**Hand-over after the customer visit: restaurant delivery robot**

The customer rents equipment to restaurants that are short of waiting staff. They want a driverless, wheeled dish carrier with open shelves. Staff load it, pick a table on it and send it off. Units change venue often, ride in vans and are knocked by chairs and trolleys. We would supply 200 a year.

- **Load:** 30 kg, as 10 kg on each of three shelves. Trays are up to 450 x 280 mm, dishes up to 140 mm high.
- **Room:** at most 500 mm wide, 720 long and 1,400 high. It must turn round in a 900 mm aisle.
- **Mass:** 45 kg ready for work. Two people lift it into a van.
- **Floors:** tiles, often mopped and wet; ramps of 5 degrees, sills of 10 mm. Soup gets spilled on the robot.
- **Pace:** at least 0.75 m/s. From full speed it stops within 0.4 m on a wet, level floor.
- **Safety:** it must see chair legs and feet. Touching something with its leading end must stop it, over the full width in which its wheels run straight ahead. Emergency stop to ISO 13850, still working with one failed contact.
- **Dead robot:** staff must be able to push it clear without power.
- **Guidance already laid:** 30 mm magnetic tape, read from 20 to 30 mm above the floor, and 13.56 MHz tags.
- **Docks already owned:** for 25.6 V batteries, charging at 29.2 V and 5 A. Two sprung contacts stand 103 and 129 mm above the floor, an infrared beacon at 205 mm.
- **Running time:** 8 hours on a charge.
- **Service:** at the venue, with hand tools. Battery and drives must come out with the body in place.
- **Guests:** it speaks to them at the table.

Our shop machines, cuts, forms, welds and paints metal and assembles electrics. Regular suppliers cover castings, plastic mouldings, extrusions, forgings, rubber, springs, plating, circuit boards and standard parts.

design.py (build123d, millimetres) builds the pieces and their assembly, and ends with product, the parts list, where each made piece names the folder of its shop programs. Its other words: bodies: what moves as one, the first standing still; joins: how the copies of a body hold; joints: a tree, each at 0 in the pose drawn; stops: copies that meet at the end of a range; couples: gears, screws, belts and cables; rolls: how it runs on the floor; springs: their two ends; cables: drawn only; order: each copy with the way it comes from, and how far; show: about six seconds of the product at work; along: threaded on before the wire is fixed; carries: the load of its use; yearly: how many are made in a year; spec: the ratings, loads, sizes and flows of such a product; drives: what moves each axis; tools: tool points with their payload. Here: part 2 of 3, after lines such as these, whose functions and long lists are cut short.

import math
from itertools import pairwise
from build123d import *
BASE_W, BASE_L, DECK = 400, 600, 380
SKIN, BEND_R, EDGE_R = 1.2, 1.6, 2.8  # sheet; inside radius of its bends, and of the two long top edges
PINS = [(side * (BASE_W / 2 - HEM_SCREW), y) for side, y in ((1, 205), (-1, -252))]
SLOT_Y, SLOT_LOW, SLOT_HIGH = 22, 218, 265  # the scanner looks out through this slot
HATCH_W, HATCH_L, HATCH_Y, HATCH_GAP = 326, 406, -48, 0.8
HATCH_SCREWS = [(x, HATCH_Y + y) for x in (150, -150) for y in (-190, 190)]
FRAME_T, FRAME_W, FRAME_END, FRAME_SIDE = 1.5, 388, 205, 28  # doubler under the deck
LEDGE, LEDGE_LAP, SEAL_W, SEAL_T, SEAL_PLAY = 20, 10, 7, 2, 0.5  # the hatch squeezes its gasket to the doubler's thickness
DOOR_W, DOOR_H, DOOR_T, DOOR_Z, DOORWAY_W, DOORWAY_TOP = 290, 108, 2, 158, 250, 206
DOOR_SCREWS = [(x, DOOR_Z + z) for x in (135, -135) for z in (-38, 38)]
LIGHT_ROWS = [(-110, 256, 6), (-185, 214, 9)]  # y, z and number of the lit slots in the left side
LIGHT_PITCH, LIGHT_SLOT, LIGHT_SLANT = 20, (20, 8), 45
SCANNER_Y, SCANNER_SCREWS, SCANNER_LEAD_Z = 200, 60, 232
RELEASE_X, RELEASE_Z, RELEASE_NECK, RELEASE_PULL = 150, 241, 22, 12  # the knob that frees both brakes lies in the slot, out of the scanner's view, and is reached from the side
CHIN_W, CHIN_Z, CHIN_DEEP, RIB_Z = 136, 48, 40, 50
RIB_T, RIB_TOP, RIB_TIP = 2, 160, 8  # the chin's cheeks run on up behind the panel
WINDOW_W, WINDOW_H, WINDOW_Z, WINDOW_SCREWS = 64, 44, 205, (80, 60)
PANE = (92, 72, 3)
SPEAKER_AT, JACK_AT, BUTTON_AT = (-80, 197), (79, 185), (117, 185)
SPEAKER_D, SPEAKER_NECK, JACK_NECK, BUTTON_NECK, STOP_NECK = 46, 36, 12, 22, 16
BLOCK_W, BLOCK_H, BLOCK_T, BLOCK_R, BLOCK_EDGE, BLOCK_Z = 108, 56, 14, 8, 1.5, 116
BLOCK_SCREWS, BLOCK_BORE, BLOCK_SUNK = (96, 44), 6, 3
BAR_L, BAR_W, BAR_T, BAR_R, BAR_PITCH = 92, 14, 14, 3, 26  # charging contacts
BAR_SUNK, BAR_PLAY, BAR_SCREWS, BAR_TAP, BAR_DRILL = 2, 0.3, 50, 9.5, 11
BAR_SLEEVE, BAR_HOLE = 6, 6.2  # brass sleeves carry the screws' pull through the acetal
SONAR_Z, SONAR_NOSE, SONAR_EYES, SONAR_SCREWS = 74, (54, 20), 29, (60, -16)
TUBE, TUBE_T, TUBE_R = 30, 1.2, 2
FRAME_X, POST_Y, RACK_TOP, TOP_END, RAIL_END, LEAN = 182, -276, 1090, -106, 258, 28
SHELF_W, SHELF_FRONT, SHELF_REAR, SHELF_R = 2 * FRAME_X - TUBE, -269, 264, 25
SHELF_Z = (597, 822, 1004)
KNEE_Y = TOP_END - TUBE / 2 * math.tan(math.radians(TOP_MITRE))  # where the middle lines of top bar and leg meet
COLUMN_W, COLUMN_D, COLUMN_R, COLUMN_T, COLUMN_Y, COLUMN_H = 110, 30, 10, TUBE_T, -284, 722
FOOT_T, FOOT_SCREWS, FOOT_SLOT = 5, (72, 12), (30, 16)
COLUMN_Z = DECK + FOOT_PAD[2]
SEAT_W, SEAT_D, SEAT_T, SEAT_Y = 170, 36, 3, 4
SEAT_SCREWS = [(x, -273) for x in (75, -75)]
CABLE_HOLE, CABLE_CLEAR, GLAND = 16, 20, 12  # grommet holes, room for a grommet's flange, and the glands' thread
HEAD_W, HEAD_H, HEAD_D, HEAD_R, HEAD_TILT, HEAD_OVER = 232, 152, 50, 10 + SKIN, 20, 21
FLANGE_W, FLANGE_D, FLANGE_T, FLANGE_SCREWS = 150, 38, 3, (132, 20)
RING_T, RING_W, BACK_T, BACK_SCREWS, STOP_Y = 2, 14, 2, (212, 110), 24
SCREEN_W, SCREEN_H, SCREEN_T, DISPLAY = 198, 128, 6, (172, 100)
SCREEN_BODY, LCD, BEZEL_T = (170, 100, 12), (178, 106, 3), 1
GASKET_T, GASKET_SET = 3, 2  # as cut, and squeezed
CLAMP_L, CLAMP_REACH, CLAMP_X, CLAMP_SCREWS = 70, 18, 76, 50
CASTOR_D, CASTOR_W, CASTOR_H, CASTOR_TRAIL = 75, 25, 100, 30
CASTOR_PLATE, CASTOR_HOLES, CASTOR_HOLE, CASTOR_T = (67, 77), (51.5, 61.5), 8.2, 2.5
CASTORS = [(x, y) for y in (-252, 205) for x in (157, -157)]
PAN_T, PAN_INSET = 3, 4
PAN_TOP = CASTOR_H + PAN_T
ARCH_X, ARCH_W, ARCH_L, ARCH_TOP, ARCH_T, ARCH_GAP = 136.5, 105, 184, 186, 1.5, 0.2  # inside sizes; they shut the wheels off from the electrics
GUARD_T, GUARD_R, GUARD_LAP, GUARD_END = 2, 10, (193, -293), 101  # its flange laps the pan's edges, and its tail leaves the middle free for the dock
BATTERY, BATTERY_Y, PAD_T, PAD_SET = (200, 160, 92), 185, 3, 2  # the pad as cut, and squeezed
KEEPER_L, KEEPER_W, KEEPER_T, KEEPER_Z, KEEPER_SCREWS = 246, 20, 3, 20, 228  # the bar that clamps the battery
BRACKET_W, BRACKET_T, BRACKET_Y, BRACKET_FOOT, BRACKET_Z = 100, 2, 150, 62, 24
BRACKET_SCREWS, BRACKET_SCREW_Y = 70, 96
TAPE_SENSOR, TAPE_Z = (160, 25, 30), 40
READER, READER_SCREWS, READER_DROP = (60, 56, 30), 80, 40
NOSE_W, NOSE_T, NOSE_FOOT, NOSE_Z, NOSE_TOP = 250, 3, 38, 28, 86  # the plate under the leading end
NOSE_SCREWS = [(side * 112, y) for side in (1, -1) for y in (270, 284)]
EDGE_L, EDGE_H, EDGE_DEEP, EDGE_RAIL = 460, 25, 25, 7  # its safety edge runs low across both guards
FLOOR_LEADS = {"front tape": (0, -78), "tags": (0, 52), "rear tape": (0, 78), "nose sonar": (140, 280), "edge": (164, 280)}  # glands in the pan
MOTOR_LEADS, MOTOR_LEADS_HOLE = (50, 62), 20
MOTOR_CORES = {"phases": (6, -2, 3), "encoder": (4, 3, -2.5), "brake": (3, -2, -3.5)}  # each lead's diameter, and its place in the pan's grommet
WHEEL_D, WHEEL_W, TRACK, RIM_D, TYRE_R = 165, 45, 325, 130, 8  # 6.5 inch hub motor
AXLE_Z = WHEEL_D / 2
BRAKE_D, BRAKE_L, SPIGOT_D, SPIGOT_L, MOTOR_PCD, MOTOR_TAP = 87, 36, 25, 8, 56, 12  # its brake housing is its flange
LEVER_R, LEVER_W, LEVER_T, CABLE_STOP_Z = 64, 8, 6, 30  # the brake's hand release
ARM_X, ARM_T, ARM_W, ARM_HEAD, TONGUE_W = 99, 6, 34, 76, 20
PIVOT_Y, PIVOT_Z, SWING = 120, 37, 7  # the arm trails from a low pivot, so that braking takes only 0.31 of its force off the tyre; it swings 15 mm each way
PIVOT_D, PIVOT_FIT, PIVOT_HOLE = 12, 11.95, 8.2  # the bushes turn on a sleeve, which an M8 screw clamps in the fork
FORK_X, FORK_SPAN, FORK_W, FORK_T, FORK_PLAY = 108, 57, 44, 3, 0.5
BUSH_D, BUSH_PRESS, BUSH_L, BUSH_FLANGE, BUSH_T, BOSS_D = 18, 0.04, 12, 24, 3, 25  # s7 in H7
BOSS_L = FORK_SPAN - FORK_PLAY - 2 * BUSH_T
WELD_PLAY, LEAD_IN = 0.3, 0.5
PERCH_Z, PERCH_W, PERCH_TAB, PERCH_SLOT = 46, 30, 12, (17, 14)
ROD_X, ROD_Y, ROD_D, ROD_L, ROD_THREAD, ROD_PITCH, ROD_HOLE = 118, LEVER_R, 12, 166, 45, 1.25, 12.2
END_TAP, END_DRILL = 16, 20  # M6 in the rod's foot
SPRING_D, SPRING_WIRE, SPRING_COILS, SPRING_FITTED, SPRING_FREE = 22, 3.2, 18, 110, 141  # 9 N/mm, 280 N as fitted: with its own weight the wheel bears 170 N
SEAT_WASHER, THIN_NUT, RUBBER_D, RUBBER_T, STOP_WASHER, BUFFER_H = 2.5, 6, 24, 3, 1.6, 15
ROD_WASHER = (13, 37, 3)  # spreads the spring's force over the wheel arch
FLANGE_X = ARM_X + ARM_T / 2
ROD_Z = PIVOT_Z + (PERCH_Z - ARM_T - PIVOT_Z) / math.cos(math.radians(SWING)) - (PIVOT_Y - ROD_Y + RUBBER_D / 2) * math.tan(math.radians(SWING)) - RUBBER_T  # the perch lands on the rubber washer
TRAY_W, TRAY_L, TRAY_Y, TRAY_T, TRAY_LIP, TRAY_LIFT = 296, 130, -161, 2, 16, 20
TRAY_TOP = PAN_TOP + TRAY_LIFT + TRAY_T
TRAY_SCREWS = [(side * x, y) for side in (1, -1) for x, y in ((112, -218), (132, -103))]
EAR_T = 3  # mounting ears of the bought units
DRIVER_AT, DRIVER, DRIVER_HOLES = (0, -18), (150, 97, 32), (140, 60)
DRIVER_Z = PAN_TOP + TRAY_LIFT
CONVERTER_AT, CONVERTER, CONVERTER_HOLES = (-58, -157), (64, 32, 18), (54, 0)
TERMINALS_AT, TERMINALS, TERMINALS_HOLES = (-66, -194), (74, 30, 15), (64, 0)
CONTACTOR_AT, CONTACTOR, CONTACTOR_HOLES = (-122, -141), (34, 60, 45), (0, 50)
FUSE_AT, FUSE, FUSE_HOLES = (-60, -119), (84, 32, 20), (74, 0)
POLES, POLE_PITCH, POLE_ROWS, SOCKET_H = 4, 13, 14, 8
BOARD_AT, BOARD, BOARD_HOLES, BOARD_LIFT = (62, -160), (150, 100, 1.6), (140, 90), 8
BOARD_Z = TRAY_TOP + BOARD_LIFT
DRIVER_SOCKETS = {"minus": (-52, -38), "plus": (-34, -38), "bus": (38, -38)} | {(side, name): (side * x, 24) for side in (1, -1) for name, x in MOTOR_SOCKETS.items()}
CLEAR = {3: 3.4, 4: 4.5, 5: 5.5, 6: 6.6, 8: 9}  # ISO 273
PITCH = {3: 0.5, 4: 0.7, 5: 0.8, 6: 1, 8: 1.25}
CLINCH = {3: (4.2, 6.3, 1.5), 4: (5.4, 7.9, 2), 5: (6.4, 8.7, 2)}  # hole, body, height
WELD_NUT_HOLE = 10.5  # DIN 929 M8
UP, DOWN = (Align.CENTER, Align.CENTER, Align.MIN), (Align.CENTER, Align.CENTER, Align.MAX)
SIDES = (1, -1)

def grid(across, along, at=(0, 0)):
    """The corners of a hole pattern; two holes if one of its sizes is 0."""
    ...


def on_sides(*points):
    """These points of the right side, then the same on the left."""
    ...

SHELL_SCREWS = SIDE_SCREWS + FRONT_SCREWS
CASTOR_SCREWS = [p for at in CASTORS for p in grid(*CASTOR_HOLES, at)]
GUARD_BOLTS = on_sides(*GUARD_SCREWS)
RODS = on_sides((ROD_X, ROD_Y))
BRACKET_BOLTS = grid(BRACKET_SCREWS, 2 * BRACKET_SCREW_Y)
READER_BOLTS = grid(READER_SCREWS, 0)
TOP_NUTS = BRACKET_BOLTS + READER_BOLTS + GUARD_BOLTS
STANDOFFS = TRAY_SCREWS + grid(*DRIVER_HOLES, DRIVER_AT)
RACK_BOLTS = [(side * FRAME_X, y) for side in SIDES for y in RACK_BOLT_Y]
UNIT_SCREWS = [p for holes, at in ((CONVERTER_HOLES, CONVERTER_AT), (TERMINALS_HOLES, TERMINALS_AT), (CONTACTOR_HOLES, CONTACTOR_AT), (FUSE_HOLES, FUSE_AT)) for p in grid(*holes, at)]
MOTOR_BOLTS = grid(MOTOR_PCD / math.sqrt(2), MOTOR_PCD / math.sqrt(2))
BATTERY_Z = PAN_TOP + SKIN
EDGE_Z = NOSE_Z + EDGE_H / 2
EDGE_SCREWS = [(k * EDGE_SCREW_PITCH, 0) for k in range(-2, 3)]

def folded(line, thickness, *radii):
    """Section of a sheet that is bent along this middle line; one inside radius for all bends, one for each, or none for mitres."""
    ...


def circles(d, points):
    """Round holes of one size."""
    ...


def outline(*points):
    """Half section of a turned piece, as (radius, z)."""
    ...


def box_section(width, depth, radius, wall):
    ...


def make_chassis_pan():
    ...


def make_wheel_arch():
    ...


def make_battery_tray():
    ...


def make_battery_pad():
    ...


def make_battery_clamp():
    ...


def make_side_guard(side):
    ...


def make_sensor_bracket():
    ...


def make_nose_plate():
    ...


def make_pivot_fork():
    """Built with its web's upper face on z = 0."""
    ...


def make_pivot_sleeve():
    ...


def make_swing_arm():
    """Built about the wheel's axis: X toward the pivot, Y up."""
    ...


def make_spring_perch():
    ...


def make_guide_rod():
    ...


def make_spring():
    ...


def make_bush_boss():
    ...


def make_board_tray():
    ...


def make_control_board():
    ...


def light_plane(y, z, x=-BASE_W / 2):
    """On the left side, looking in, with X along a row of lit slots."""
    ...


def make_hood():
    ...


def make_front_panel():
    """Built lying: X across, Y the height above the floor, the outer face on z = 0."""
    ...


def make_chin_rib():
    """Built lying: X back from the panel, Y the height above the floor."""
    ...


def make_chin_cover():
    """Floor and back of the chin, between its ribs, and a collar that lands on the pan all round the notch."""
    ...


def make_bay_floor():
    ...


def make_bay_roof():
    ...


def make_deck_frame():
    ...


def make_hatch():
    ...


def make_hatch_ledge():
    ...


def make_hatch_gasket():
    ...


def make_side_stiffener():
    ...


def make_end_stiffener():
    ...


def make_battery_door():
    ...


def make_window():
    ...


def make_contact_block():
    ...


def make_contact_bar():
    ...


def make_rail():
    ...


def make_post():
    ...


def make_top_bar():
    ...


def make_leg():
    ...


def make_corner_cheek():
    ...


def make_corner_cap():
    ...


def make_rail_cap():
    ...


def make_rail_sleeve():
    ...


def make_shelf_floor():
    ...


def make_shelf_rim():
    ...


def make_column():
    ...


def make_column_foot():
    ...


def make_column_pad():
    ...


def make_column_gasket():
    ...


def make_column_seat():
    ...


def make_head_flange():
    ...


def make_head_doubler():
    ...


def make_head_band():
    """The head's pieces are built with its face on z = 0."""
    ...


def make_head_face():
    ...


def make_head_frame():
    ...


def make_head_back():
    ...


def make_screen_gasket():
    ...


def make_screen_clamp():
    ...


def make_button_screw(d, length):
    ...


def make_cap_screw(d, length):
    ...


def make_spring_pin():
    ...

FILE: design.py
def make_clinch_nut(d):
    shank, body, high = CLINCH[d]
    with BuildPart() as nut:
        Cylinder(body / 2, high, align=UP)
        Cylinder(shank / 2, 0.9, align=DOWN)
        Hole(d / 2)
    return nut.part


def make_nut(d, flats, high):
    with BuildPart() as nut:
        with BuildSketch():
            RegularPolygon(flats / 2, 6, major_radius=False)
            Circle(d / 2, mode=Mode.SUBTRACT)
        extrude(amount=high)
    return nut.part


def make_weld_nut():
    with BuildPart() as nut:
        add(make_nut(8, 14, 6.5))
        Cylinder(WELD_NUT_HOLE / 2 - 0.05, 0.9, align=DOWN)  # pilot
        Hole(4)
    return nut.part


def make_lock_nut(d, flats, high, collar):
    with BuildPart() as nut:
        add(make_nut(d, flats, high))
        with Locations((0, 0, high)):
            Cone(0.47 * flats, 0.4 * flats, collar, align=UP)  # round the nylon ring
        Hole(d / 2)
    return nut.part


def make_ring(bore, outside, high):
    with BuildPart() as ring:
        Cylinder(outside / 2, high, align=UP)
        Hole(bore / 2)
    return ring.part


def make_standoff(length):
    with BuildPart() as standoff:
        with BuildSketch():
            RegularPolygon(3.5, 6, major_radius=False)
        extrude(amount=length)
        Cylinder(2, 8, align=DOWN)
        with Locations((0, 0, length)):
            Cylinder(2, 10, align=DOWN, mode=Mode.SUBTRACT)
    return standoff.part


def make_grommet(hole, panel):
    neck, tip = hole / 2 - 0.05, -panel - 3
    with BuildPart() as grommet:
        revolve(outline((neck - 1, 0.6), (neck - 0.4, 1.2), (neck + 1.5, 1.2), (neck + 1.5, 0), (neck, 0), (neck, -panel), (neck + 0.5, -panel), (neck - 0.3, tip), (neck - 1, tip)), Axis.Z)
        with PolarLocations(0, 2, angular_range=180):  # slits, so that the barbs can give
            Box(2 * hole, 1.5, -tip, align=DOWN, mode=Mode.SUBTRACT)
    return grommet.part


def make_rubber_grommet(hole, outside, panel, *bores):
    """Each bore is (diameter, x, y)."""
    with BuildPart() as grommet:
        with Locations((0, 0, 1), (0, 0, -panel - 1)):
            Cylinder(outside / 2, 2)
        fillet(grommet.edges().filter_by(GeomType.CIRCLE), 0.8)
        Cylinder(hole / 2, panel, align=DOWN)
        for d, x, y in bores:
            with Locations((x, y)):
                Hole(d / 2)
    return grommet.part


def make_gland():
    with BuildPart() as gland:
        revolve(outline((0, -8), (GLAND / 2, -8), (GLAND / 2, 5.5), (8.4, 5.5), (8.4, 16), (GLAND / 2, 22), (0, 22)), Axis.Z)
        with BuildSketch():
            RegularPolygon(7.5, 6, major_radius=False)
        extrude(amount=3.5)
        Hole(3.3)
    return gland.part


def make_cable_tie():  # drawn tight round the head's cables and too big for the grommet, it keeps a pull off their plugs
    with BuildPart() as tie:
        extrude(box_section(11.8, 9.6, 3.3, 1.3), 4.8)
        with Locations((0, -4, 0)):
            Box(8, 7, 4.8, align=(Align.CENTER, Align.MAX, Align.MIN))  # ratchet head
    return tie.part


def make_bush():
    with BuildPart() as bush:
        Cylinder(BUSH_FLANGE / 2, BUSH_T, align=UP)
        Cylinder((BUSH_D + BUSH_PRESS) / 2, BUSH_L - BUSH_T, align=DOWN)
        Hole(PIVOT_D / 2)
        rims = bush.edges().filter_by(GeomType.CIRCLE).group_by(Axis.Z)
        chamfer(rims[0] + rims[-1], 0.4)
    return bush.part


def make_buffer():
    with BuildPart() as buffer:
        Cylinder(10, BUFFER_H, align=DOWN)
        fillet(buffer.edges().group_by(Axis.Z)[0], 2)
        Cylinder(3, 12, align=UP)
    return buffer.part


def make_ring_terminal():
    with BuildPart() as terminal:
        with BuildSketch():
            Circle(4)
            Rectangle(8, 4, align=(Align.MIN, Align.CENTER))
            Circle(2.15, mode=Mode.SUBTRACT)
        extrude(amount=0.8)
        with Locations((7, 0, 0)):
            Box(9, 5, 5, align=(Align.MIN, Align.CENTER, Align.MIN))
    return terminal.part


# ================================================================ bought: castor, with the top of its plate on z = 0 and its wheel trailing toward -y
CASTOR_RACE, CASTOR_CROWN, CASTOR_HUB, CASTOR_PIN, CASTOR_CENTRE = 50, 11.5, 32, 8, 48
CASTOR_AXLE = Plane((0, -CASTOR_TRAIL, CASTOR_D / 2 - CASTOR_H), z_dir=(1, 0, 0))


def make_castor_plate():
    with BuildPart() as plate:
        with BuildSketch():
            RectangleRounded(*CASTOR_PLATE, 6)
            add(circles(CASTOR_HOLE, grid(*CASTOR_HOLES)), mode=Mode.SUBTRACT)
        extrude(amount=-CASTOR_T)
        with Locations((0, 0, -CASTOR_T)):
            Cone(23, 18, 4.4, align=DOWN)  # upper ball race
            Cylinder(5, CASTOR_CROWN + 0.1, align=DOWN)  # king pin
        with Locations((0, 0, -CASTOR_CROWN - CASTOR_T - 0.1)):
            Cone(5, 8, 2.4, align=DOWN)
    return plate.part


def make_castor_fork():
    with BuildPart() as fork:
        with BuildSketch(Plane.YZ):
            with BuildLine():
                Polyline((-CASTOR_TRAIL - 10, -63), (-CASTOR_RACE / 2, -CASTOR_CROWN), (CASTOR_RACE / 2, -CASTOR_CROWN), (CASTOR_RACE / 2, -26), (-CASTOR_TRAIL + 7, -70))
                RadiusArc((-CASTOR_TRAIL + 7, -70), (-CASTOR_TRAIL - 10, -63), 10)
            make_face()
        extrude(amount=CASTOR_HUB / 2 + CASTOR_T, both=True)
        with Locations((0, 0, -CASTOR_CROWN - CASTOR_T)):
            Box(CASTOR_HUB, 2 * CASTOR_D, CASTOR_D, align=DOWN, mode=Mode.SUBTRACT)
        with Locations((0, 0, -CASTOR_CROWN)):
            Cone(CASTOR_RACE / 2, 23, 4.5, align=UP)  # lower ball race
            Cylinder(5.1, 20, mode=Mode.SUBTRACT)
        with Locations(CASTOR_AXLE.location):
            Cylinder(CASTOR_PIN / 2, CASTOR_HUB + 1)
        for side in SIDES:  # the heads of the riveted axle
            with Locations(CASTOR_AXLE.location * Rot(90 - 90 * side, 0, 0) * Pos(0, 0, CASTOR_HUB / 2 + CASTOR_T)):
                Cone(7, 5, 2, align=UP)
    return fork.part


def make_castor_wheel():
    with BuildPart() as wheel:
        with Locations(CASTOR_AXLE.location):
            Cylinder(CASTOR_CENTRE / 2, CASTOR_W - 1)
            with Locations((0, 0, CASTOR_W / 2), (0, 0, -CASTOR_W / 2)):
                Cylinder(CASTOR_CENTRE / 2 - 4, 8, mode=Mode.SUBTRACT)
            Cylinder(10, CASTOR_HUB - 0.4)
            Cylinder(CASTOR_PIN / 2 + 0.1, CASTOR_HUB, mode=Mode.SUBTRACT)
    return wheel.part


def make_castor_tyre():
    with BuildPart() as tyre:
        with Locations(CASTOR_AXLE.location):
            Cylinder(CASTOR_D / 2, CASTOR_W)
            fillet(tyre.edges().filter_by(GeomType.CIRCLE), 8)
            Cylinder(CASTOR_CENTRE / 2, CASTOR_W, mode=Mode.SUBTRACT)
    return tyre.part


# ================================================================ bought: hub motor about Z, with its flange on z = 0, and the brakes' release
WHEEL_OUT, SHAFT_D, CORE_D, CORE_L = TRACK / 2 - FLANGE_X, 17, 110, 26
RELEASE_DEEP, RELEASE_STEM, RELEASE_WIRES, WIRE_HOLE = 55, 30, 6, 2


def make_motor_stator():
    with BuildPart() as stator:
        Cylinder(SPIGOT_D / 2, SPIGOT_L, align=DOWN)  # the leads leave through its end, so that they go through the arm ahead of it
        chamfer(stator.edges().group_by(Axis.Z)[0], 1)
        Cylinder(SHAFT_D / 2, WHEEL_OUT + WHEEL_W / 2 - 4, align=UP)
        with Locations((0, 0, WHEEL_OUT)):
            Cylinder(CORE_D / 2, CORE_L)
    return stator.part


def make_motor_rotor():
    with BuildPart() as rotor:
        with Locations((0, 0, WHEEL_OUT)):
            Cylinder(RIM_D / 2, WHEEL_W)
            Cylinder(CORE_D / 2 + 0.5, CORE_L + 0.2, mode=Mode.SUBTRACT)
        Cylinder(SHAFT_D / 2 + 0.03, WHEEL_OUT + WHEEL_W / 2 - 3.9, align=UP, mode=Mode.SUBTRACT)
    return rotor.part


def make_tyre():
    with BuildPart() as tyre:
        with Locations((0, 0, WHEEL_OUT)):
            Cylinder(WHEEL_D / 2, WHEEL_W)
        fillet(tyre.edges().filter_by(GeomType.CIRCLE), TYRE_R)
        Hole(RIM_D / 2)
    return tyre.part


def make_motor_brake():
    with BuildPart() as brake:
        Cylinder(BRAKE_D / 2, BRAKE_L, align=UP)
        chamfer(brake.edges().filter_by(GeomType.CIRCLE), LEAD_IN)
        with Locations((0, 0, ROD_X - FLANGE_X - LEVER_T / 2 - 0.1)):  # groove for the release lever
            add(make_ring(BRAKE_D - 10, BRAKE_D + 2, LEVER_T + 0.2), mode=Mode.SUBTRACT)
        extrude(circles(6, MOTOR_BOLTS), MOTOR_TAP, mode=Mode.SUBTRACT)
        Hole(SHAFT_D / 2)
    return brake.part


def make_brake_lever():
    """It turns in the brake's groove and lifts the armature on ball ramps. Built like the swing arm."""
    with BuildPart() as lever:
        with BuildSketch():
            Circle(BRAKE_D / 2 - 0.3)
            with Locations((-LEVER_R / 2, 0)):
                SlotCenterToCenter(LEVER_R + 2, LEVER_W)
            Circle(BRAKE_D / 2 - 4.95, mode=Mode.SUBTRACT)
        extrude(amount=LEVER_T / 2, both=True)
    return lever.part


def make_cable_stop():
    with BuildPart() as stop:
        with BuildSketch():
            with Locations((0, CABLE_STOP_Z)):
                Rectangle(LEVER_R + 6, 10, align=Align.MAX)
            Circle(BRAKE_D / 2, mode=Mode.SUBTRACT)
        extrude(amount=LEVER_T + 1, both=True)
        extrude(Plane.XZ * circles(WIRE_HOLE, [(-LEVER_R, 0)]), -CABLE_STOP_Z, mode=Mode.SUBTRACT)
    return stop.part


def make_release_body():
    with BuildPart() as body:
        Cylinder(14, 3, align=UP)
        chamfer(body.edges().group_by(Axis.Z)[-1], 1)
        Cylinder(RELEASE_NECK / 2, 12, align=DOWN)
        Cylinder(10, RELEASE_DEEP, align=DOWN)
        with Locations((0, 0, -RELEASE_STEM)):
            Cylinder(5.05, RELEASE_DEEP, align=UP, mode=Mode.SUBTRACT)
        extrude(circles(WIRE_HOLE, grid(RELEASE_WIRES, 0)), -RELEASE_DEEP, mode=Mode.SUBTRACT)
    return body.part


def make_release_knob():
    with BuildPart() as knob:
        with Locations((0, 0, 17)):
            Cylinder(20, 7, align=UP)
        fillet(knob.edges().filter_by(GeomType.CIRCLE), 3)
        with Locations((0, 0, -RELEASE_STEM)):
            Cylinder(5, RELEASE_STEM + 17, align=UP)
    return knob.part


# ================================================================ bought: electrics
def make_unit(size, holes, sockets=(), socket=(12, 9)):
    """A boxed unit on a base with mounting ears, and its sockets on top."""
    with BuildPart() as unit:
        with BuildSketch():
            RectangleRounded(*size[:2], 2)
            add(circles(CLEAR[4], grid(*holes)), mode=Mode.SUBTRACT)
        extrude(amount=EAR_T)
        with BuildSketch():
            RectangleRounded(*((holes[0] - 10, size[1]) if holes[0] else (size[0], holes[1] - 10)), 2)
        extrude(amount=size[2])
        with Locations(*[(x, y, size[2]) for x, y in sockets]):
            Box(*socket, SOCKET_H, align=UP)
    return unit.part


def pole(k, row):
    """A screw of the terminal block: poles 0 and 1 are the battery's minus, 2 and 3 its fused plus."""
    return (k - (POLES - 1) / 2) * POLE_PITCH, row * POLE_ROWS / 2


CONVERTER_SOCKETS = {"in": (12, 0), "out": (-12, 0)}
CONTACTOR_SOCKETS = {"in": (-9, -10), "out": (9, -10), "coil": (0, 12)}
FUSE_PITCH, FUSE_ROW = 15, 8
FUSE_SOCKETS = {f"{name} {end}": ((k - 1.5) * FUSE_PITCH, row * side * FUSE_ROW)
                for k, (name, row) in enumerate((("main", 1), ("precharge", -1), ("logic", -1), ("charge", -1))) for end, side in (("in", 1), ("out", -1))}
BATTERY_SOCKET, BATTERY_SOCKET_D, BATTERY_PLUG = (-74, 62), 20, (26, 28, 22)  # on the face behind the door; the plug's diameter, height and reach
SENSOR_PLUG, STRAIGHT_PLUG_L = (15, 26, 30), 42  # M12, moulded on their leads


def make_battery():
    face = Plane.XZ.offset(-BATTERY[1] / 2)
    with BuildPart() as battery:
        Box(*BATTERY, align=UP)
        fillet(battery.edges().filter_by(Axis.Z), 6)
        extrude(face * circles(BATTERY_SOCKET_D, [BATTERY_SOCKET]), -SOCKET_H)
        with BuildSketch(Plane.XY.offset(BATTERY_SOCKET[1])):  # handle
            with Locations((0, BATTERY[1] / 2)):
                add(box_section(104, 62, 14, 6))
        extrude(amount=6, both=True)
    return battery.part


def make_angled_plug(size, thread):
    """It screws down over its socket, and its lead leaves toward +x."""
    d, high, reach = size
    with BuildPart() as plug:
        Cylinder(d / 2, high, align=UP)
        fillet(plug.edges().group_by(Axis.Z)[-1], 2)
        with Locations((0, 0, high - d / 2 + 1)):
            Box(reach, d - 4, d / 2, align=(Align.MIN, Align.CENTER, Align.CENTER))
        Cylinder(thread / 2, SOCKET_H, align=UP, mode=Mode.SUBTRACT)
    return plug.part


def make_straight_plug():
    with BuildPart() as plug:
        Cylinder(SENSOR_PLUG[0] / 2, STRAIGHT_PLUG_L, align=UP)
        chamfer(plug.edges().group_by(Axis.Z)[-1], 3)
        Cylinder(6, SOCKET_H, align=UP, mode=Mode.SUBTRACT)
    return plug.part


def edge_outline():
    return folded([(EDGE_L / 2, 0), (-EDGE_L / 2, 0)], EDGE_H)


def make_edge_rail():
    with BuildPart() as rail:
        extrude(edge_outline(), EDGE_RAIL, dir=(0, 0, 1))
        extrude(circles(4, EDGE_SCREWS), EDGE_RAIL, mode=Mode.SUBTRACT)
    return rail.part


def make_safety_edge():
    with BuildPart() as edge:
        extrude(Plane.XY.offset(EDGE_RAIL) * edge_outline(), EDGE_DEEP - EDGE_RAIL, dir=(0, 0, 1))
        fillet([e for e in edge.edges().group_by(Axis.Z)[-1] if e.length > EDGE_H + 1], 10)
    return edge.part


def make_tape_sensor():
    with BuildPart() as sensor:
        Box(*TAPE_SENSOR, align=(Align.CENTER, Align.MIN, Align.CENTER))
        fillet(sensor.edges().filter_by(Axis.X), 2)
        extrude(Plane.XZ * circles(12, [(0, 3)]), 12)  # M12 socket
        extrude(Plane.XZ * circles(4, grid(BRACKET_SCREWS, 0, (0, 3))), -8, mode=Mode.SUBTRACT)
    return sensor.part


def make_tag_reader():
    with BuildPart() as reader:
        with BuildSketch():
            RectangleRounded(READER_SCREWS + 14, READER[1], 6)
            add(circles(CLEAR[4], READER_BOLTS), mode=Mode.SUBTRACT)
        extrude(amount=-EAR_T)
        with BuildSketch():
            RectangleRounded(*READER[:2], 6)
        extrude(amount=-READER[2])
        Cylinder(6, SOCKET_H, align=UP)  # M12 socket
    return reader.part


SCANNER_BASE = (76, 76, 19)


def make_scanner_base():
    with BuildPart() as base:
        with BuildSketch():
            RectangleRounded(*SCANNER_BASE[:2], 10)
        extrude(amount=SCANNER_BASE[2])
        with Locations((0, -SCANNER_BASE[1] / 2, SCANNER_LEAD_Z - SLOT_LOW)):
            Box(12, 2 * SOCKET_H, 7)
        extrude(circles(3, grid(SCANNER_SCREWS, SCANNER_SCREWS)), 7, mode=Mode.SUBTRACT)
    return base.part


def make_scanner_dome():
    with BuildPart() as dome:
        Cone(36, 34, 21, align=UP)
        fillet(dome.edges().group_by(Axis.Z)[-1], 3)
    return dome.part


def make_light_bar(slots):
    with BuildPart() as bar:
        with BuildSketch():
            RectangleRounded(slots * LIGHT_PITCH + 6, LIGHT_SLOT[0] + 8, 3)
        extrude(amount=7)
    return bar.part


DOCK_DEEP, SONAR_DEEP, SONAR_TAP = 18, 14, 9


def make_dock_sensor():
    with BuildPart() as sensor:
        with BuildSketch():
            RectangleRounded(*PANE[:2], 3)
        extrude(amount=-DOCK_DEEP)
        with Locations((0, 0, -DOCK_DEEP)):
            Box(12, 8, 6, align=DOWN)
        extrude(circles(3, grid(*WINDOW_SCREWS)), -8, mode=Mode.SUBTRACT)
        extrude(circles(9, [(x, 0) for x in (-18, 0, 18)]), -4, mode=Mode.SUBTRACT)  # three infrared eyes
    return sensor.part


def make_sonar():
    with BuildPart() as sonar:
        with BuildSketch():
            with Locations((0, -5)):
                RectangleRounded(72, 34, 3)
        extrude(amount=-SONAR_DEEP)
        with BuildSketch():
            SlotOverall(*SONAR_NOSE)
        extrude(amount=SKIN + 0.5)
        extrude(Plane.XY.offset(SKIN + 0.5) * circles(16, grid(SONAR_EYES, 0)), -6, mode=Mode.SUBTRACT)
        with Locations((0, 0, -SONAR_DEEP)):
            Box(12, 8, 4, align=DOWN)
        extrude(circles(3, grid(SONAR_SCREWS[0], 0, (0, SONAR_SCREWS[1]))), -SONAR_TAP, mode=Mode.SUBTRACT)
    return sonar.part


SPEAKER_DEEP, JACK_DEEP, BUTTON_DEEP, STOP_DEEP = 22, 18, 37, 34


def make_speaker_body():
    with BuildPart() as body:
        revolve(outline((0, -SPEAKER_DEEP), (12, -SPEAKER_DEEP), (12, -14), (SPEAKER_NECK / 2, -12), (SPEAKER_NECK / 2, 0), (SPEAKER_D / 2, 0), (SPEAKER_D / 2, 1.5),
                        (SPEAKER_D / 2 - 2, 3), (16, 3), (14, 1), (14, -5), (0, -5)), Axis.Z)
    return body.part


def make_speaker_cone():
    with BuildPart() as cone:
        revolve(outline((0, -5), (14, -5), (14, 1), (12, 1), (5, -3), (0, -1.5)), Axis.Z)
    return cone.part


def make_jack():
    with BuildPart() as body:
        Cylinder(JACK_NECK / 2, 14, align=DOWN)
        Cylinder(8, 2, align=UP)
        chamfer(body.edges().group_by(Axis.Z)[-1], 0.5)
        with Locations((0, 0, 2)):
            Cylinder(3.15, 10, align=DOWN, mode=Mode.SUBTRACT)  # for a 5.5 x 2.5 plug
        with Locations((0, 0, -8)):
            Cylinder(1.2, 9, align=UP)
        with Locations(*[(0, y, -14) for y in (-3, 0, 3)]):
            Box(2.2, 0.4, JACK_DEEP - 14, align=DOWN)
    return body.part


def make_button_body():
    with BuildPart() as body:
        Cylinder(12.5, 2.2, align=UP)
        chamfer(body.edges().group_by(Axis.Z)[-1], 0.8)
        Cylinder(BUTTON_NECK / 2, 16, align=DOWN)
        Cylinder(10, 30, align=DOWN)
        with Locations(*[(x, y, -30) for x, y in ((-5.5, 0), (0, 0), (5.5, 0), (0, -5.5), (0, 5.5))]):
            Box(0.5, 2.8, BUTTON_DEEP - 30, align=DOWN)
        with Locations((0, 0, 2.2)):
            Cylinder(9.7, 1, mode=Mode.SUBTRACT)  # light ring
            Cylinder(8.6, 5.5, align=DOWN, mode=Mode.SUBTRACT)
    return body.part


def make_button_cap():
    with BuildPart() as cap:
        with Locations((0, 0, -0.3)):
            Cylinder(8.5, 2.8, align=UP)
        fillet(cap.edges().group_by(Axis.Z)[-1], 0.25)
    return cap.part


def make_stop_body():
    with BuildPart() as body:
        Cylinder(10, 5, align=UP)
        fillet(body.edges().group_by(Axis.Z)[-1], 1.2)
        Cylinder(STOP_NECK / 2, 9.5, align=DOWN)
        with Locations((0, 0, -9.5)):
            Box(11, 11, 18.5, align=DOWN)  # two contacts, normally closed
        with Locations(*[(x, y, -28) for x, y in grid(6, 6)]):
            Box(2.8, 0.5, STOP_DEEP - 28, align=DOWN)
        with Locations((0, 0, 5)):
            Cylinder(6.7, 4.8, align=DOWN, mode=Mode.SUBTRACT)
    return body.part


def make_stop_head():
    with BuildPart() as head:
        with Locations((0, 0, 13)):
            Cylinder(15, 14, align=UP)
        fillet(head.edges().group_by(Axis.Z)[-1], 7)
        fillet(head.edges().group_by(Axis.Z)[0], 1.5)
        with Locations((0, 0, 4.2)):
            Cylinder(6.6, 10, align=UP)
    return head.part


SCREEN_SOCKETS = {"power": -14, "data": 14}
SCREEN_SOCKET = (-26, 18)  # the sockets' mouths below the middle, and their depth behind the bezel


def make_screen_case():
    with BuildPart() as case:
        with BuildSketch():
            RectangleRounded(SCREEN_W, SCREEN_H, 4)
        extrude(amount=SCREEN_T)
        with BuildSketch(Plane.XY.offset(SCREEN_T)):
            RectangleRounded(SCREEN_W - 2, SCREEN_H - 2, 3)
        extrude(amount=-BEZEL_T, mode=Mode.SUBTRACT)
        with Locations((0, 0, SCREEN_T - BEZEL_T)):
            Box(LCD[0] + 3, LCD[1] + 3, LCD[2], align=DOWN, mode=Mode.SUBTRACT)
        with BuildSketch():
            RectangleRounded(*SCREEN_BODY[:2], 3)
        extrude(amount=-SCREEN_BODY[2])
        with Locations(*[(x, SCREEN_SOCKET[0], -SCREEN_BODY[2]) for x in SCREEN_SOCKETS.values()]):
            Box(12, 16, 11, align=(Align.CENTER, Align.MIN, Align.MAX))
        extrude(Plane.XY.offset(-SCREEN_BODY[2]) * circles(4, grid(2 * CLAMP_X, CLAMP_SCREWS)), 7, mode=Mode.SUBTRACT)
    return case.part


def make_screen_bezel():
    with BuildPart() as bezel:
        with BuildSketch():
            RectangleRounded(SCREEN_W - 2, SCREEN_H - 2, 3)
            Rectangle(*DISPLAY, mode=Mode.SUBTRACT)
        extrude(amount=BEZEL_T)
    return bezel.part


def make_screen_display():
    with BuildPart() as display:
        Box(*LCD, align=DOWN)
    return display.part


# ================================================================ places
def facing(at, way):
    """At this point, with Z along the way."""
    return Plane(at, z_dir=way).location


def upright(points, z):
    return [Pos(x, y, z) for x, y in points]


def hanging(points, z):
    return [Location((x, y, z), (180, 0, 0)) for x, y in points]


def axial(side, x, y=0, z=AXLE_Z):
    """On the drive axle, or on a line beside it, with Z outward and Y up."""
    return Plane((side * x, y, z), x_dir=(0, side, 0), z_dir=(side, 0, 0)).location


def abeam(side, x):
    """On the drive axle, with X toward the pivot and Y up on both sides."""
    return Pos(side * x, 0, AXLE_Z) * Plane.YZ.location


def turned(side):
    """The right side as built, the left one turned half round."""
    return Rot(0, 0, 90 - 90 * side)


def in_frame(side, y, z, angle, out):
    """In a side frame, with Z at this angle up from +y, and X a quarter turn up (1) or down (-1) from it."""
    c, s = math.cos(math.radians(angle)), math.sin(math.radians(angle))
    return Plane((side * FRAME_X, y, z), x_dir=(0, -out * s, out * c), z_dir=(0, c, s)).location


def corner(x):
    """At the inner corner between post and top bar."""
    return Plane((x, POST_Y + TUBE / 2, RACK_TOP - TUBE), x_dir=(0, 0, 1), z_dir=(1, 0, 0)).location


FLIP = Rot(180, 0, 0)
FRONT = Plane((0, -BASE_L / 2, 0), x_dir=(1, 0, 0), z_dir=(0, -1, 0)).location
REAR = Plane((0, BASE_L / 2, 0), x_dir=(-1, 0, 0), z_dir=(0, 1, 0)).location
NECK = Location((0, COLUMN_Y, COLUMN_Z + COLUMN_H), (-HEAD_TILT, 0, 0))
HEAD = NECK * Location((0, -HEAD_OVER, FLANGE_T + HEAD_H / 2), (90, 0, 0))
SCREEN = HEAD * Pos(0, 0, GASKET_SET)
STOP = HEAD * Pos(0, STOP_Y, -HEAD_D) * FLIP
RELEASE = Pos(RELEASE_X, SLOT_Y - BASE_L / 2, RELEASE_Z) * REAR
BATTERY_FACE = REAR * Pos(0, 0, BATTERY_Y + BATTERY[1] / 2 - BASE_L / 2)
BATTERY_PLUG_AT = BATTERY_FACE * Pos(-BATTERY_SOCKET[0], BATTERY_Z + BATTERY_SOCKET[1], 0)
READER_PLUG_AT = Location((0, 0, CASTOR_H - READER_DROP), (0, 0, 90))
TAPE_PLUGS = [facing((0, end * (BRACKET_Y - 12 + SOCKET_H), TAPE_Z + 3), (0, -end, 0)) for end in SIDES]
SONARS = [FRONT * Pos(0, SONAR_Z, -SKIN), REAR * Pos(0, SONAR_Z, -NOSE_T)]
BARS = [FRONT * Pos(0, BLOCK_Z + side * BAR_PITCH / 2, 0) for side in SIDES]
SHELF_Y = (SHELF_FRONT + SHELF_REAR) / 2
GLANDS = [(Pos(x, y, PAN_TOP), PAN_T) for x, y in FLOOR_LEADS.values()] + [(facing((0, SLOT_Y - SKIN, SCANNER_LEAD_Z + 4), (0, -1, 0)), SKIN)]  # each with its panel
PAN_GROMMETS = [Pos(*MOTOR_LEADS, PAN_TOP), Location((-MOTOR_LEADS[0], MOTOR_LEADS[1], CASTOR_H), (0, 180, 0))]  # the left one is turned over
CONTACT_STACKS = ((-BAR_SCREWS / 2, -0.8), (BAR_SCREWS / 2, 0))  # the first screw of each bar holds its ring terminal
SEAT_Z = DECK - SKIN - FRAME_T - SEAT_T
LEDGE_Z = DECK - SKIN - FRAME_T
NUT_Z = PERCH_Z + SPRING_FITTED + SEAT_WASHER

if __name__ == "__main__":
    m3x6, m3x8, m3x10, m3x16 = (make_button_screw(3, length) for length in (6, 8, 10, 16))
    m4x6, m4x8, m4x10 = (make_button_screw(4, length) for length in (6, 8, 10))
    m5x8, m5x10, m5x16 = (make_button_screw(5, length) for length in (8, 10, 16))
    m8x12, m8x40 = (make_button_screw(8, length) for length in (12, 40))
    m6x16, cap4x20, thin_nut = make_button_screw(6, 16), make_cap_screw(4, 20), make_nut(ROD_D, 18, THIN_NUT)
    clinch3, clinch4, clinch5 = (make_clinch_nut(d) for d in (3, 4, 5))

    def each(piece, places):
        return [place * piece for place in places]

    castors = upright(CASTORS, CASTOR_H)
    motors, levers = [axial(side, FLANGE_X) for side in SIDES], [abeam(side, ROD_X) for side in SIDES]
    shelves = [Pos(0, SHELF_Y, z) for z in SHELF_Z]
    assembly = Compound(children=[
        Pos(0, 0, CASTOR_H) * make_chassis_pan(),  # Chassis pan-1
        *each(make_weld_nut(), upright(CASTOR_SCREWS, PAN_TOP)),  # Castor nut
        *each(make_wheel_arch(), [turned(side) * Pos(ARCH_X, 0, PAN_TOP) for side in SIDES]),  # Wheel arch
        *each(make_pivot_fork(), [Pos(side * FORK_X, PIVOT_Y, CASTOR_H) * turned(side) for side in SIDES]),  # Pivot fork
        *each(make_spring_pin(), upright(PINS, CASTOR_H)),  # Shell pin
        *each(clinch4, upright(TOP_NUTS, PAN_TOP) + hanging(STANDOFFS, CASTOR_H)),  # Pan nut
        *each(make_rubber_grommet(MOTOR_LEADS_HOLE, 25, PAN_T, *MOTOR_CORES.values()), PAN_GROMMETS),  # Pan grommet
        *each(make_rubber_grommet(12, 16, ARCH_T, (8, 0, 0)), upright(on_sides((ROD_X, -LEVER_R)), ARCH_TOP + ARCH_T)),  # Arch grommet
        *each(make_gland(), [place for place, _ in GLANDS]),  # Cable gland
        *each(make_nut(GLAND, 17, 5), [place * Pos(0, 0, -panel) * FLIP for place, panel in GLANDS]),  # Gland nut
        *each(make_castor_plate(), castors),  # Castor plate
        *each(make_castor_fork(), castors),  # Castor fork
        *each(make_castor_wheel(), castors),  # Castor wheel
        *each(make_castor_tyre(), castors),  # Castor tyre
        *each(m8x12, hanging(CASTOR_SCREWS, CASTOR_H - CASTOR_T)),  # Castor screw
        *each(make_guide_rod(), upright(RODS, ROD_Z)),  # Guide rod
        *each(make_ring(*ROD_WASHER), hanging(RODS, ARCH_TOP)),  # Rod washer
        *each(thin_nut, upright(RODS, ARCH_TOP - ROD_WASHER[2] - THIN_NUT) + upright(RODS, ARCH_TOP + ARCH_T)),  # Rod nut
        *each(thin_nut, upright(RODS, NUT_Z) + upright(RODS, NUT_Z + THIN_NUT)),  # Preload nut
        *each(make_ring(13, 24, SEAT_WASHER), upright(RODS, PERCH_Z + SPRING_FITTED)),  # Spring seat
        *each(make_spring(), upright(RODS, PERCH_Z)),  # Spring
        *each(make_ring(ROD_D + 0.5, RUBBER_D, RUBBER_T), upright(RODS, ROD_Z)),  # Rubber washer
        *each(make_ring(6.4, 25, STOP_WASHER), hanging(RODS, ROD_Z)),  # Stop washer
        *each(m6x16, hanging(RODS, ROD_Z - STOP_WASHER)),  # Rod screw
        *each(make_buffer(), upright(on_sides((ARM_X, 0)), ARCH_TOP)),  # Buffer
        *each(make_lock_nut(6, 10, 5.2, 1.8), upright(on_sides((ARM_X, 0)), ARCH_TOP + ARCH_T)),  # Buffer nut
        *each(make_swing_arm(), [abeam(side, ARM_X) for side in SIDES]),  # Swing arm
        *each(make_spring_perch(), [Pos(side * ROD_X, ROD_Y, PERCH_Z - ARM_T) * turned(side) for side in SIDES]),  # Spring perch
        *each(make_bush_boss(), [axial(side, FORK_X - BOSS_L / 2, PIVOT_Y, PIVOT_Z) for side in SIDES]),  # Bush boss
        *each(make_bush(), [facing((side * (FORK_X + end * BOSS_L / 2), PIVOT_Y, PIVOT_Z), (side * end, 0, 0)) for side in SIDES for end in SIDES]),  # Bush
        *each(make_pivot_sleeve(), [axial(side, FORK_X - FORK_SPAN / 2, PIVOT_Y, PIVOT_Z) for side in SIDES]),  # Pivot sleeve
        *each(make_cap_screw(8, 80), [axial(side, FORK_X + FORK_SPAN / 2 + FORK_T, PIVOT_Y, PIVOT_Z) for side in SIDES]),  # Pivot screw
        *each(make_lock_nut(8, 13, 6.8, 2.4), [axial(side, FORK_X - FORK_SPAN / 2 - FORK_T, PIVOT_Y, PIVOT_Z) * FLIP for side in SIDES]),  # Pivot nut
        *each(make_motor_stator(), motors),  # Motor stator
        *each(make_motor_rotor(), motors),  # Motor rotor
        *each(make_tyre(), motors),  # Tyre
        *each(make_motor_brake(), motors),  # Motor brake
        *each(make_brake_lever(), levers),  # Brake lever
        *each(make_cable_stop(), levers),  # Cable stop
        *each(m6x16, [motor * p for motor in motors for p in hanging(MOTOR_BOLTS, -ARM_T)]),  # Motor screw
        Pos(0, 0, 0) * make_side_guard(1),  # Right guard-1
        Pos(0, 0, 0) * make_side_guard(-1),  # Left guard-1
        *each(m4x8, hanging(GUARD_BOLTS, CASTOR_H - GUARD_T)),  # Guard screw
        *each(make_sensor_bracket(), [turned(end) * Pos(0, BRACKET_Y, 0) for end in SIDES]),  # Sensor bracket
        *each(m4x8, hanging(BRACKET_BOLTS, CASTOR_H - BRACKET_T)),  # Bracket screw
        *each(make_tape_sensor(), [turned(end) * Pos(0, BRACKET_Y, TAPE_Z) for end in SIDES]),  # Tape sensor
        *each(m4x8, [turned(end) * facing((x, BRACKET_Y - BRACKET_T, TAPE_Z + 3), (0, -1, 0)) for end in SIDES for x, _ in grid(BRACKET_SCREWS, 0)]),  # Sensor screw
        *each(make_straight_plug(), TAPE_PLUGS),  # Tape plug
        *each(make_standoff(READER_DROP), hanging(READER_BOLTS, CASTOR_H)),  # Reader standoff
        Pos(0, 0, CASTOR_H - READER_DROP) * make_tag_reader(),  # Tag reader-1
        READER_PLUG_AT * make_angled_plug(SENSOR_PLUG, 12),  # Reader plug-1
        *each(m4x10, hanging(READER_BOLTS, CASTOR_H - READER_DROP - EAR_T)),  # Reader screw
        Pos(0, BASE_L / 2, 0) * make_nose_plate(),  # Nose plate-1
        *each(clinch5, upright(NOSE_SCREWS, PAN_TOP)),  # Nose nut
        *each(m5x10, hanging(NOSE_SCREWS, CASTOR_H - NOSE_T)),  # Nose screw
        REAR * Pos(0, EDGE_Z, 0) * make_edge_rail(),  # Edge rail-1
        REAR * Pos(0, EDGE_Z, 0) * make_safety_edge(),  # Safety edge-1

        *each(m4x8, [REAR * p for p in hanging([(x, EDGE_Z + up) for x, up in EDGE_SCREWS], -NOSE_T)]),  # Edge screw
        Pos(0, BATTERY_Y, PAN_TOP) * make_battery_tray(),  # Battery tray-1
        BATTERY_FACE * Pos(0, PAN_TOP + KEEPER_Z, -BATTERY[1] - PAD_SET) * make_battery_pad(),  # Battery pad-1
        Pos(0, BATTERY_Y, BATTERY_Z) * make_battery(),  # Battery-1
        BATTERY_PLUG_AT * make_angled_plug(BATTERY_PLUG, BATTERY_SOCKET_D),  # Battery plug-1
        BATTERY_FACE * Pos(0, PAN_TOP + KEEPER_Z, 0) * make_battery_clamp(),  # Battery clamp-1
        *each(clinch5, [BATTERY_FACE * p for p in hanging(grid(KEEPER_SCREWS, 0, (0, PAN_TOP + KEEPER_Z)), -SKIN)]),  # Battery nut
        *each(m5x8, [BATTERY_FACE * p for p in upright(grid(KEEPER_SCREWS, 0, (0, PAN_TOP + KEEPER_Z)), KEEPER_T)]),  # Battery screw
        *each(make_standoff(TRAY_LIFT), upright(STANDOFFS, PAN_TOP)),  # Tray standoff
        Pos(0, 0, TRAY_TOP - TRAY_T) * make_board_tray(),  # Board tray-1
        *each(m4x8, upright(TRAY_SCREWS, TRAY_TOP) + upright(grid(*DRIVER_HOLES, DRIVER_AT), DRIVER_Z + EAR_T)),  # Standoff screw
        *each(clinch4, hanging(UNIT_SCREWS, TRAY_TOP - TRAY_T)),  # Tray nut
        Pos(*DRIVER_AT, DRIVER_Z) * make_unit(DRIVER, DRIVER_HOLES, DRIVER_SOCKETS.values()),  # Motor driver-1
        Pos(*CONVERTER_AT, TRAY_TOP) * make_unit(CONVERTER, CONVERTER_HOLES, CONVERTER_SOCKETS.values()),  # Converter-1
        Pos(*TERMINALS_AT, TRAY_TOP) * make_unit(TERMINALS, TERMINALS_HOLES, [pole(k, row) for k in range(POLES) for row in SIDES], (9, 9)),  # Terminal block-1
        Pos(*CONTACTOR_AT, TRAY_TOP) * make_unit(CONTACTOR, CONTACTOR_HOLES, CONTACTOR_SOCKETS.values()),  # Contactor-1
        Pos(*FUSE_AT, TRAY_TOP) * make_unit(FUSE, FUSE_HOLES, FUSE_SOCKETS.values()),  # Fuse block-1
        *each(m4x8, upright(UNIT_SCREWS, TRAY_TOP + EAR_T)),  # Unit screw
        *each(make_ring(3, CLINCH[3][0], TRAY_T + BOARD_LIFT), upright(grid(*BOARD_HOLES, BOARD_AT), TRAY_TOP - TRAY_T)),  # Board standoff
        Pos(*BOARD_AT, BOARD_Z) * make_control_board(),  # Control board-1
        *each(m3x6, upright(grid(*BOARD_HOLES, BOARD_AT), BOARD_Z + BOARD[2])),  # Board screw
        Pos(0, 0, 0) * make_hood(),  # Hood-1
        FRONT * make_front_panel(),  # Front panel-1
        *each(make_chin_rib(), [Plane.YZ.location * Pos(SKIN - BASE_L / 2, 0, side * (CHIN_W - RIB_T) / 2) for side in SIDES]),  # Chin rib
        Pos(0, 0, 0) * make_chin_cover(),  # Chin cover-1
        Pos(0, 0, 0) * make_bay_floor(),  # Bay floor-1
        Pos(0, 0, 0) * make_bay_roof(),  # Bay roof-1
        Pos(0, 0, LEDGE_Z) * make_deck_frame(),  # Deck frame-1
        Pos(0, HATCH_Y, LEDGE_Z - SKIN) * make_hatch_ledge(),  # Hatch ledge-1
        Pos(0, HATCH_Y, LEDGE_Z) * make_hatch_gasket(),  # Hatch gasket-1
        *each(make_weld_nut(), hanging(RACK_BOLTS, LEDGE_Z)),  # Rack nut
        *each(clinch5, upright(SHELL_SCREWS, PAN_TOP + SKIN)),  # Shell nut
        *each(m5x8, hanging(SHELL_SCREWS, CASTOR_H)),  # Shell screw
        Pos(0, HATCH_Y, DECK - SKIN) * make_hatch(),  # Hatch-1
        *each(make_side_stiffener(), [Pos(0, HATCH_Y, LEDGE_Z) * turned(side) * Pos(HATCH_W / 2 - LEDGE, 0, 0) for side in SIDES]),  # Side stiffener
        *each(make_end_stiffener(), [Pos(0, HATCH_Y, LEDGE_Z) * Rot(0, 0, 90 * end) * Pos(HATCH_L / 2 - LEDGE, 0, 0) for end in SIDES]),  # End stiffener
        *each(clinch4, hanging(HATCH_SCREWS, LEDGE_Z - SKIN)),  # Hatch nut
        *each(m4x8, upright(HATCH_SCREWS, DECK)),  # Hatch screw
        REAR * Pos(0, DOOR_Z, 0) * make_battery_door(),  # Battery door-1
        *each(clinch4, [REAR * p for p in hanging(DOOR_SCREWS, -SKIN)]),  # Door nut
        *each(m4x6, [REAR * p for p in upright(DOOR_SCREWS, DOOR_T)]),  # Door screw
        RELEASE * make_release_body(),  # Release control-1
        RELEASE * make_release_knob(),  # Release knob-1
        RELEASE * Pos(0, 0, -SKIN) * FLIP * make_nut(RELEASE_NECK, 25, 3),  # Release nut-1
        Pos(0, SCANNER_Y, SLOT_LOW) * make_scanner_base(),  # Scanner base-1
        Pos(0, SCANNER_Y, SLOT_LOW + SCANNER_BASE[2]) * make_scanner_dome(),  # Scanner dome-1
        *each(m3x6, hanging(grid(SCANNER_SCREWS, SCANNER_SCREWS, (0, SCANNER_Y)), SLOT_LOW - SKIN)),  # Scanner screw
        light_plane(*LIGHT_ROWS[0][:2], SKIN - BASE_W / 2).location * make_light_bar(LIGHT_ROWS[0][2]),  # Short light bar-1
        light_plane(*LIGHT_ROWS[1][:2], SKIN - BASE_W / 2).location * make_light_bar(LIGHT_ROWS[1][2]),  # Long light bar-1
        FRONT * Pos(0, WINDOW_Z, -SKIN - PANE[2]) * make_window(),  # Window-1
        FRONT * Pos(0, WINDOW_Z, -SKIN - PANE[2]) * make_dock_sensor(),  # Dock sensor-1
        *each(m3x10, [FRONT * p for p in upright(grid(*WINDOW_SCREWS, (0, WINDOW_Z)), 0)]),  # Window screw
        FRONT * Pos(SPEAKER_AT) * make_speaker_body(),  # Speaker body-1
        FRONT * Pos(SPEAKER_AT) * make_speaker_cone(),  # Speaker cone-1
        FRONT * Pos(*SPEAKER_AT, -SKIN) * FLIP * make_nut(SPEAKER_NECK, 41, 4),  # Speaker nut-1
        FRONT * Pos(JACK_AT) * make_jack(),  # Charge socket-1
        FRONT * Pos(*JACK_AT, -SKIN) * FLIP * make_nut(JACK_NECK, 14, 4),  # Socket nut-1
        FRONT * Pos(BUTTON_AT) * make_button_body(),  # Power switch-1
        FRONT * Pos(BUTTON_AT) * make_button_cap(),  # Power button-1
        FRONT * Pos(*BUTTON_AT, -SKIN) * FLIP * make_nut(BUTTON_NECK, 25, 3),  # Switch nut-1
        FRONT * Pos(0, BLOCK_Z, 0) * make_contact_block(),  # Contact block-1
        *each(clinch3, [FRONT * p for p in hanging(grid(*BLOCK_SCREWS, (0, BLOCK_Z)), -SKIN)]),  # Block nut
        *each(m3x16, [FRONT * p for p in upright(grid(*BLOCK_SCREWS, (0, BLOCK_Z)), BLOCK_T - BLOCK_SUNK)]),  # Block screw
        *each(make_contact_bar(), [bar * Pos(0, 0, BLOCK_T - BAR_SUNK) for bar in BARS]),  # Contact bar
        *each(make_ring_terminal(), [bar * Pos(-BAR_SCREWS / 2, 0, 0) * FLIP for bar in BARS]),  # Ring terminal
        *each(make_ring(4.3, BAR_SLEEVE, BLOCK_T - BAR_SUNK), [bar * Pos(x, 0, 0) for bar in BARS for x, _ in CONTACT_STACKS]),  # Contact sleeve
        *each(make_ring(4.3, 9, 0.8), [bar * Pos(x, 0, z) * FLIP for bar in BARS for x, z in CONTACT_STACKS]),  # Contact washer
        *each(cap4x20, [bar * Pos(x, 0, z - 0.8) * FLIP for bar in BARS for x, z in CONTACT_STACKS]),  # Contact screw
        *each(make_sonar(), SONARS),  # Sonar
        *each(make_ring(11, 16, 6), [sonar * p for sonar in SONARS for p in upright(grid(SONAR_EYES, 0), SKIN - 5.5)]),  # Sonar transducer
        *each(m3x8, [face * p for face in (FRONT, REAR) for p in upright(grid(SONAR_SCREWS[0], 0, (0, SONAR_Z + SONAR_SCREWS[1])), 0)]),  # Sonar screw
        *each(make_rail(), [in_frame(side, POST_Y, DECK + TUBE / 2, 0, -1) for side in SIDES]),  # Rail
        *each(make_post(), [in_frame(side, POST_Y, DECK + TUBE / 2, 90, 1) for side in SIDES]),  # Post
        *each(make_top_bar(), [in_frame(side, POST_Y + TUBE / 2, RACK_TOP - TUBE / 2, 0, 1) for side in SIDES]),  # Top bar
        *each(make_leg(), [in_frame(side, KNEE_Y, RACK_TOP - TUBE / 2, LEAN - 90, 1) for side in SIDES]),  # Leg
        *each(make_corner_cheek(), [corner(side * FRAME_X + face * (TUBE - SKIN) / 2) for side in SIDES for face in SIDES]),  # Corner cheek
        *each(make_corner_cap(), [corner(side * FRAME_X) for side in SIDES]),  # Corner cap
        *each(make_rail_cap(), [in_frame(side, RAIL_END - SKIN, DECK + TUBE / 2, 0, 1) for side in SIDES]),  # Rail cap
        *each(make_rail_sleeve(), upright(RACK_BOLTS, DECK)),  # Rail sleeve
        *each(m8x40, upright(RACK_BOLTS, DECK + TUBE)),  # Rack bolt
        *each(make_shelf_floor(), shelves),  # Shelf floor
        *each(make_shelf_rim(), shelves),  # Shelf rim
        Pos(0, COLUMN_Y, COLUMN_Z) * make_column(),  # Column-1
        Pos(0, COLUMN_Y, COLUMN_Z) * make_column_foot(),  # Column foot-1
        Pos(0, COLUMN_Y, DECK) * make_column_pad(),  # Column pad-1
        Pos(0, COLUMN_Y, DECK) * make_column_gasket(),  # Column gasket-1
        Pos(0, COLUMN_Y, SEAT_Z) * make_column_seat(),  # Column seat-1
        Pos(0, COLUMN_Y, SEAT_Z + SEAT_T) * make_grommet(CABLE_HOLE, SEAT_T),  # Seat grommet-1
        *each(clinch5, hanging(SEAT_SCREWS, SEAT_Z)),  # Seat nut
        *each(m5x8, upright(SEAT_SCREWS, DECK)),  # Seat screw
        *each(m5x16, hanging(grid(*FOOT_SCREWS, (0, COLUMN_Y)), SEAT_Z)),  # Column screw
        NECK * make_head_flange(),  # Head flange-1
        *each(m4x10, [NECK * p for p in hanging(grid(*FLANGE_SCREWS), 0)]),  # Head screw
        NECK * Pos(0, 0, FLANGE_T + SKIN) * make_head_doubler(),  # Head doubler-1
        *each(clinch4, [NECK * p for p in upright(grid(*FLANGE_SCREWS), 2 * FLANGE_T + SKIN)]),  # Head nut
        NECK * Pos(0, 0, FLANGE_T + SKIN) * make_grommet(CABLE_HOLE, SKIN),  # Head grommet-1
        NECK * Pos(0, 0, 2 * FLANGE_T + SKIN + 2) * make_cable_tie(),  # Cable tie-1
        HEAD * make_head_band(),  # Head band-1
        HEAD * make_head_face(),  # Head face-1
        HEAD * Pos(0, 0, BACK_T - HEAD_D) * make_head_frame(),  # Head frame-1
        *each(clinch3, [HEAD * p for p in upright(grid(*BACK_SCREWS), BACK_T + RING_T - HEAD_D)]),  # Back nut
        HEAD * Pos(0, 0, -HEAD_D) * make_head_back(),  # Head back-1
        *each(m3x6, [HEAD * p for p in hanging(grid(*BACK_SCREWS), -HEAD_D)]),  # Back screw
        HEAD * make_screen_gasket(),  # Screen gasket-1
        SCREEN * make_screen_case(),  # Screen case-1
        SCREEN * Pos(0, 0, SCREEN_T - BEZEL_T) * make_screen_bezel(),  # Screen bezel-1
        SCREEN * Pos(0, 0, SCREEN_T - BEZEL_T) * make_screen_display(),  # Screen display-1
        *each(make_screen_clamp(), [SCREEN * turned(side) * Pos(CLAMP_X, 0, -SCREEN_BODY[2]) for side in SIDES]),  # Screen clamp
        *each(m4x6, [SCREEN * p for p in hanging(grid(2 * CLAMP_X, CLAMP_SCREWS), -SCREEN_BODY[2] - SKIN)]),  # Clamp screw
        STOP * make_stop_body(),  # Stop switch-1
        STOP * make_stop_head(),  # Stop button-1
        STOP * Pos(0, 0, -BACK_T) * FLIP * make_nut(STOP_NECK, 19, 4),  # Stop nut-1
    ])


# ================================================================ product
def copies(name, last, first=1):
    return [f"{name}-{k}" for k in range(first, last + 1)]


def share(name, count, k):
    """The copies that belong to the k-th of several like groups, counted from 1."""
    return copies(name, count * k, count * (k - 1) + 1)


def spot(place, *at):
    return list((place * Pos(*at)).position)


def way(place, *along):
    return list((place * Pos(*along)).position - place.position)


def made(name, material, finish):
    return {name: {"folder": name.lower().replace(" ", "_"), "material": material, "finish": finish}}


def bought(name, material, finish, grams, **more):
    return {"bought": name, "material": material, "finish": finish, "grams": grams, **more}


def thread(d, start, end, male=False, pitch=None):
    return {"male": male, "d": d, "pitch": pitch or PITCH[d], "from": list(start), "to": list(end)}


def tapped(d, points, start, end):
    return [thread(d, (x, y, start), (x, y, end)) for x, y in points]


WHITE, SHEET, PLATE, LIGHT_SHEET = "white paint", "steel DC01", "mild steel S235", "aluminium 5052-H32"
CASTOR = "swivel castor with a riveted axle, plate 77 x 67 for M8, wheel 75 x 25 with a polyurethane tread on a nylon centre, 75 kg"
MOTOR = "brushless hub motor 6.5 inch, 24 V 150 W, 200 rpm, 7.5 N m rated and 16 peak, with tyre, Hall sensors, encoder and a 5 N m spring brake with hand release, leads through its shaft"
RELEASE_CONTROL = "twist-lock pull knob M22 with two Bowden cables and a limit switch, 1 NC 24 V 1 A"
SAFETY_EDGE = "safety edge switch 25 x 25 on its rail, 460 long, 1 NC 24 V 0.5 A"
SCANNER = "laser scanner, 360 degrees, 12 m, 5 V 2 W"
SONAR = "ultrasonic range sensor, 40 kHz, 5 V 0.1 W"
SPEAKER = "panel loudspeaker 46 mm, M36 neck, 8 ohm 2 W"
JACK = "DC barrel socket, panel 5.5 x 2.5, M12, 30 V 5 A"
BUTTON = "stainless push button switch, M22, latching, 5 A, ring lit 24 V"
STOP_SWITCH = "mushroom emergency stop switch, M16, twist release, 2 NC 5 A"
PANEL_PC = "touch panel computer, 8 inch, Wi-Fi, 12 V 10 W"

pieces = {}
for name in ("Hood", "Front panel", "Chin rib", "Chin cover", "Bay floor", "Bay roof", "Deck frame", "Hatch ledge", "Hatch", "Side stiffener", "End stiffener", "Corner cheek", "Corner cap",
             "Rail cap", "Shelf floor", "Head band", "Head face", "Head frame"):
    pieces |= made(name, SHEET, WHITE)
for name in ("Rail", "Post", "Top bar", "Leg", "Rail sleeve", "Shelf rim", "Column", "Column foot", "Column pad", "Head flange", "Head doubler"):
    pieces |= made(name, PLATE, WHITE)
for name in ("Chassis pan", "Wheel arch", "Pivot fork"):
    pieces |= made(name, PLATE, "black paint")
for name in ("Swing arm", "Spring perch", "Bush boss", "Battery clamp", "Column seat"):
    pieces |= made(name, PLATE, "zinc steel")
for name in ("Sensor bracket", "Nose plate", "Board tray"):
    pieces |= made(name, LIGHT_SHEET, "aluminium")
for name, finish in (("Battery door", WHITE), ("Head back", WHITE), ("Right guard", "black paint"), ("Left guard", "black paint")):
    pieces |= made(name, LIGHT_SHEET, finish)
for name in ("Battery pad", "Screen gasket", "Hatch gasket"):
    pieces |= made(name, "foam", "black foam")
for entry in (("Battery tray", SHEET, "black paint"), ("Screen clamp", SHEET, "zinc steel"), ("Window", "acrylic", "#0c0e10 plastic"), ("Column gasket", "foam", "white foam"),
              ("Guide rod", "steel C45", "zinc steel"), ("Pivot sleeve", "steel C45", "blackened steel"), ("Spring", "spring steel", "zinc steel"),
              ("Contact block", "acetal (POM)", "black plastic"), ("Contact bar", "copper", "copper"), ("Control board", "FR4", "green")):
    pieces |= made(*entry)
pieces["Guide rod"]["threads"] = [thread(ROD_D, (0, 0, ROD_L - ROD_THREAD), (0, 0, ROD_L), True, ROD_PITCH), *tapped(6, [(0, 0)], 0, END_TAP)]
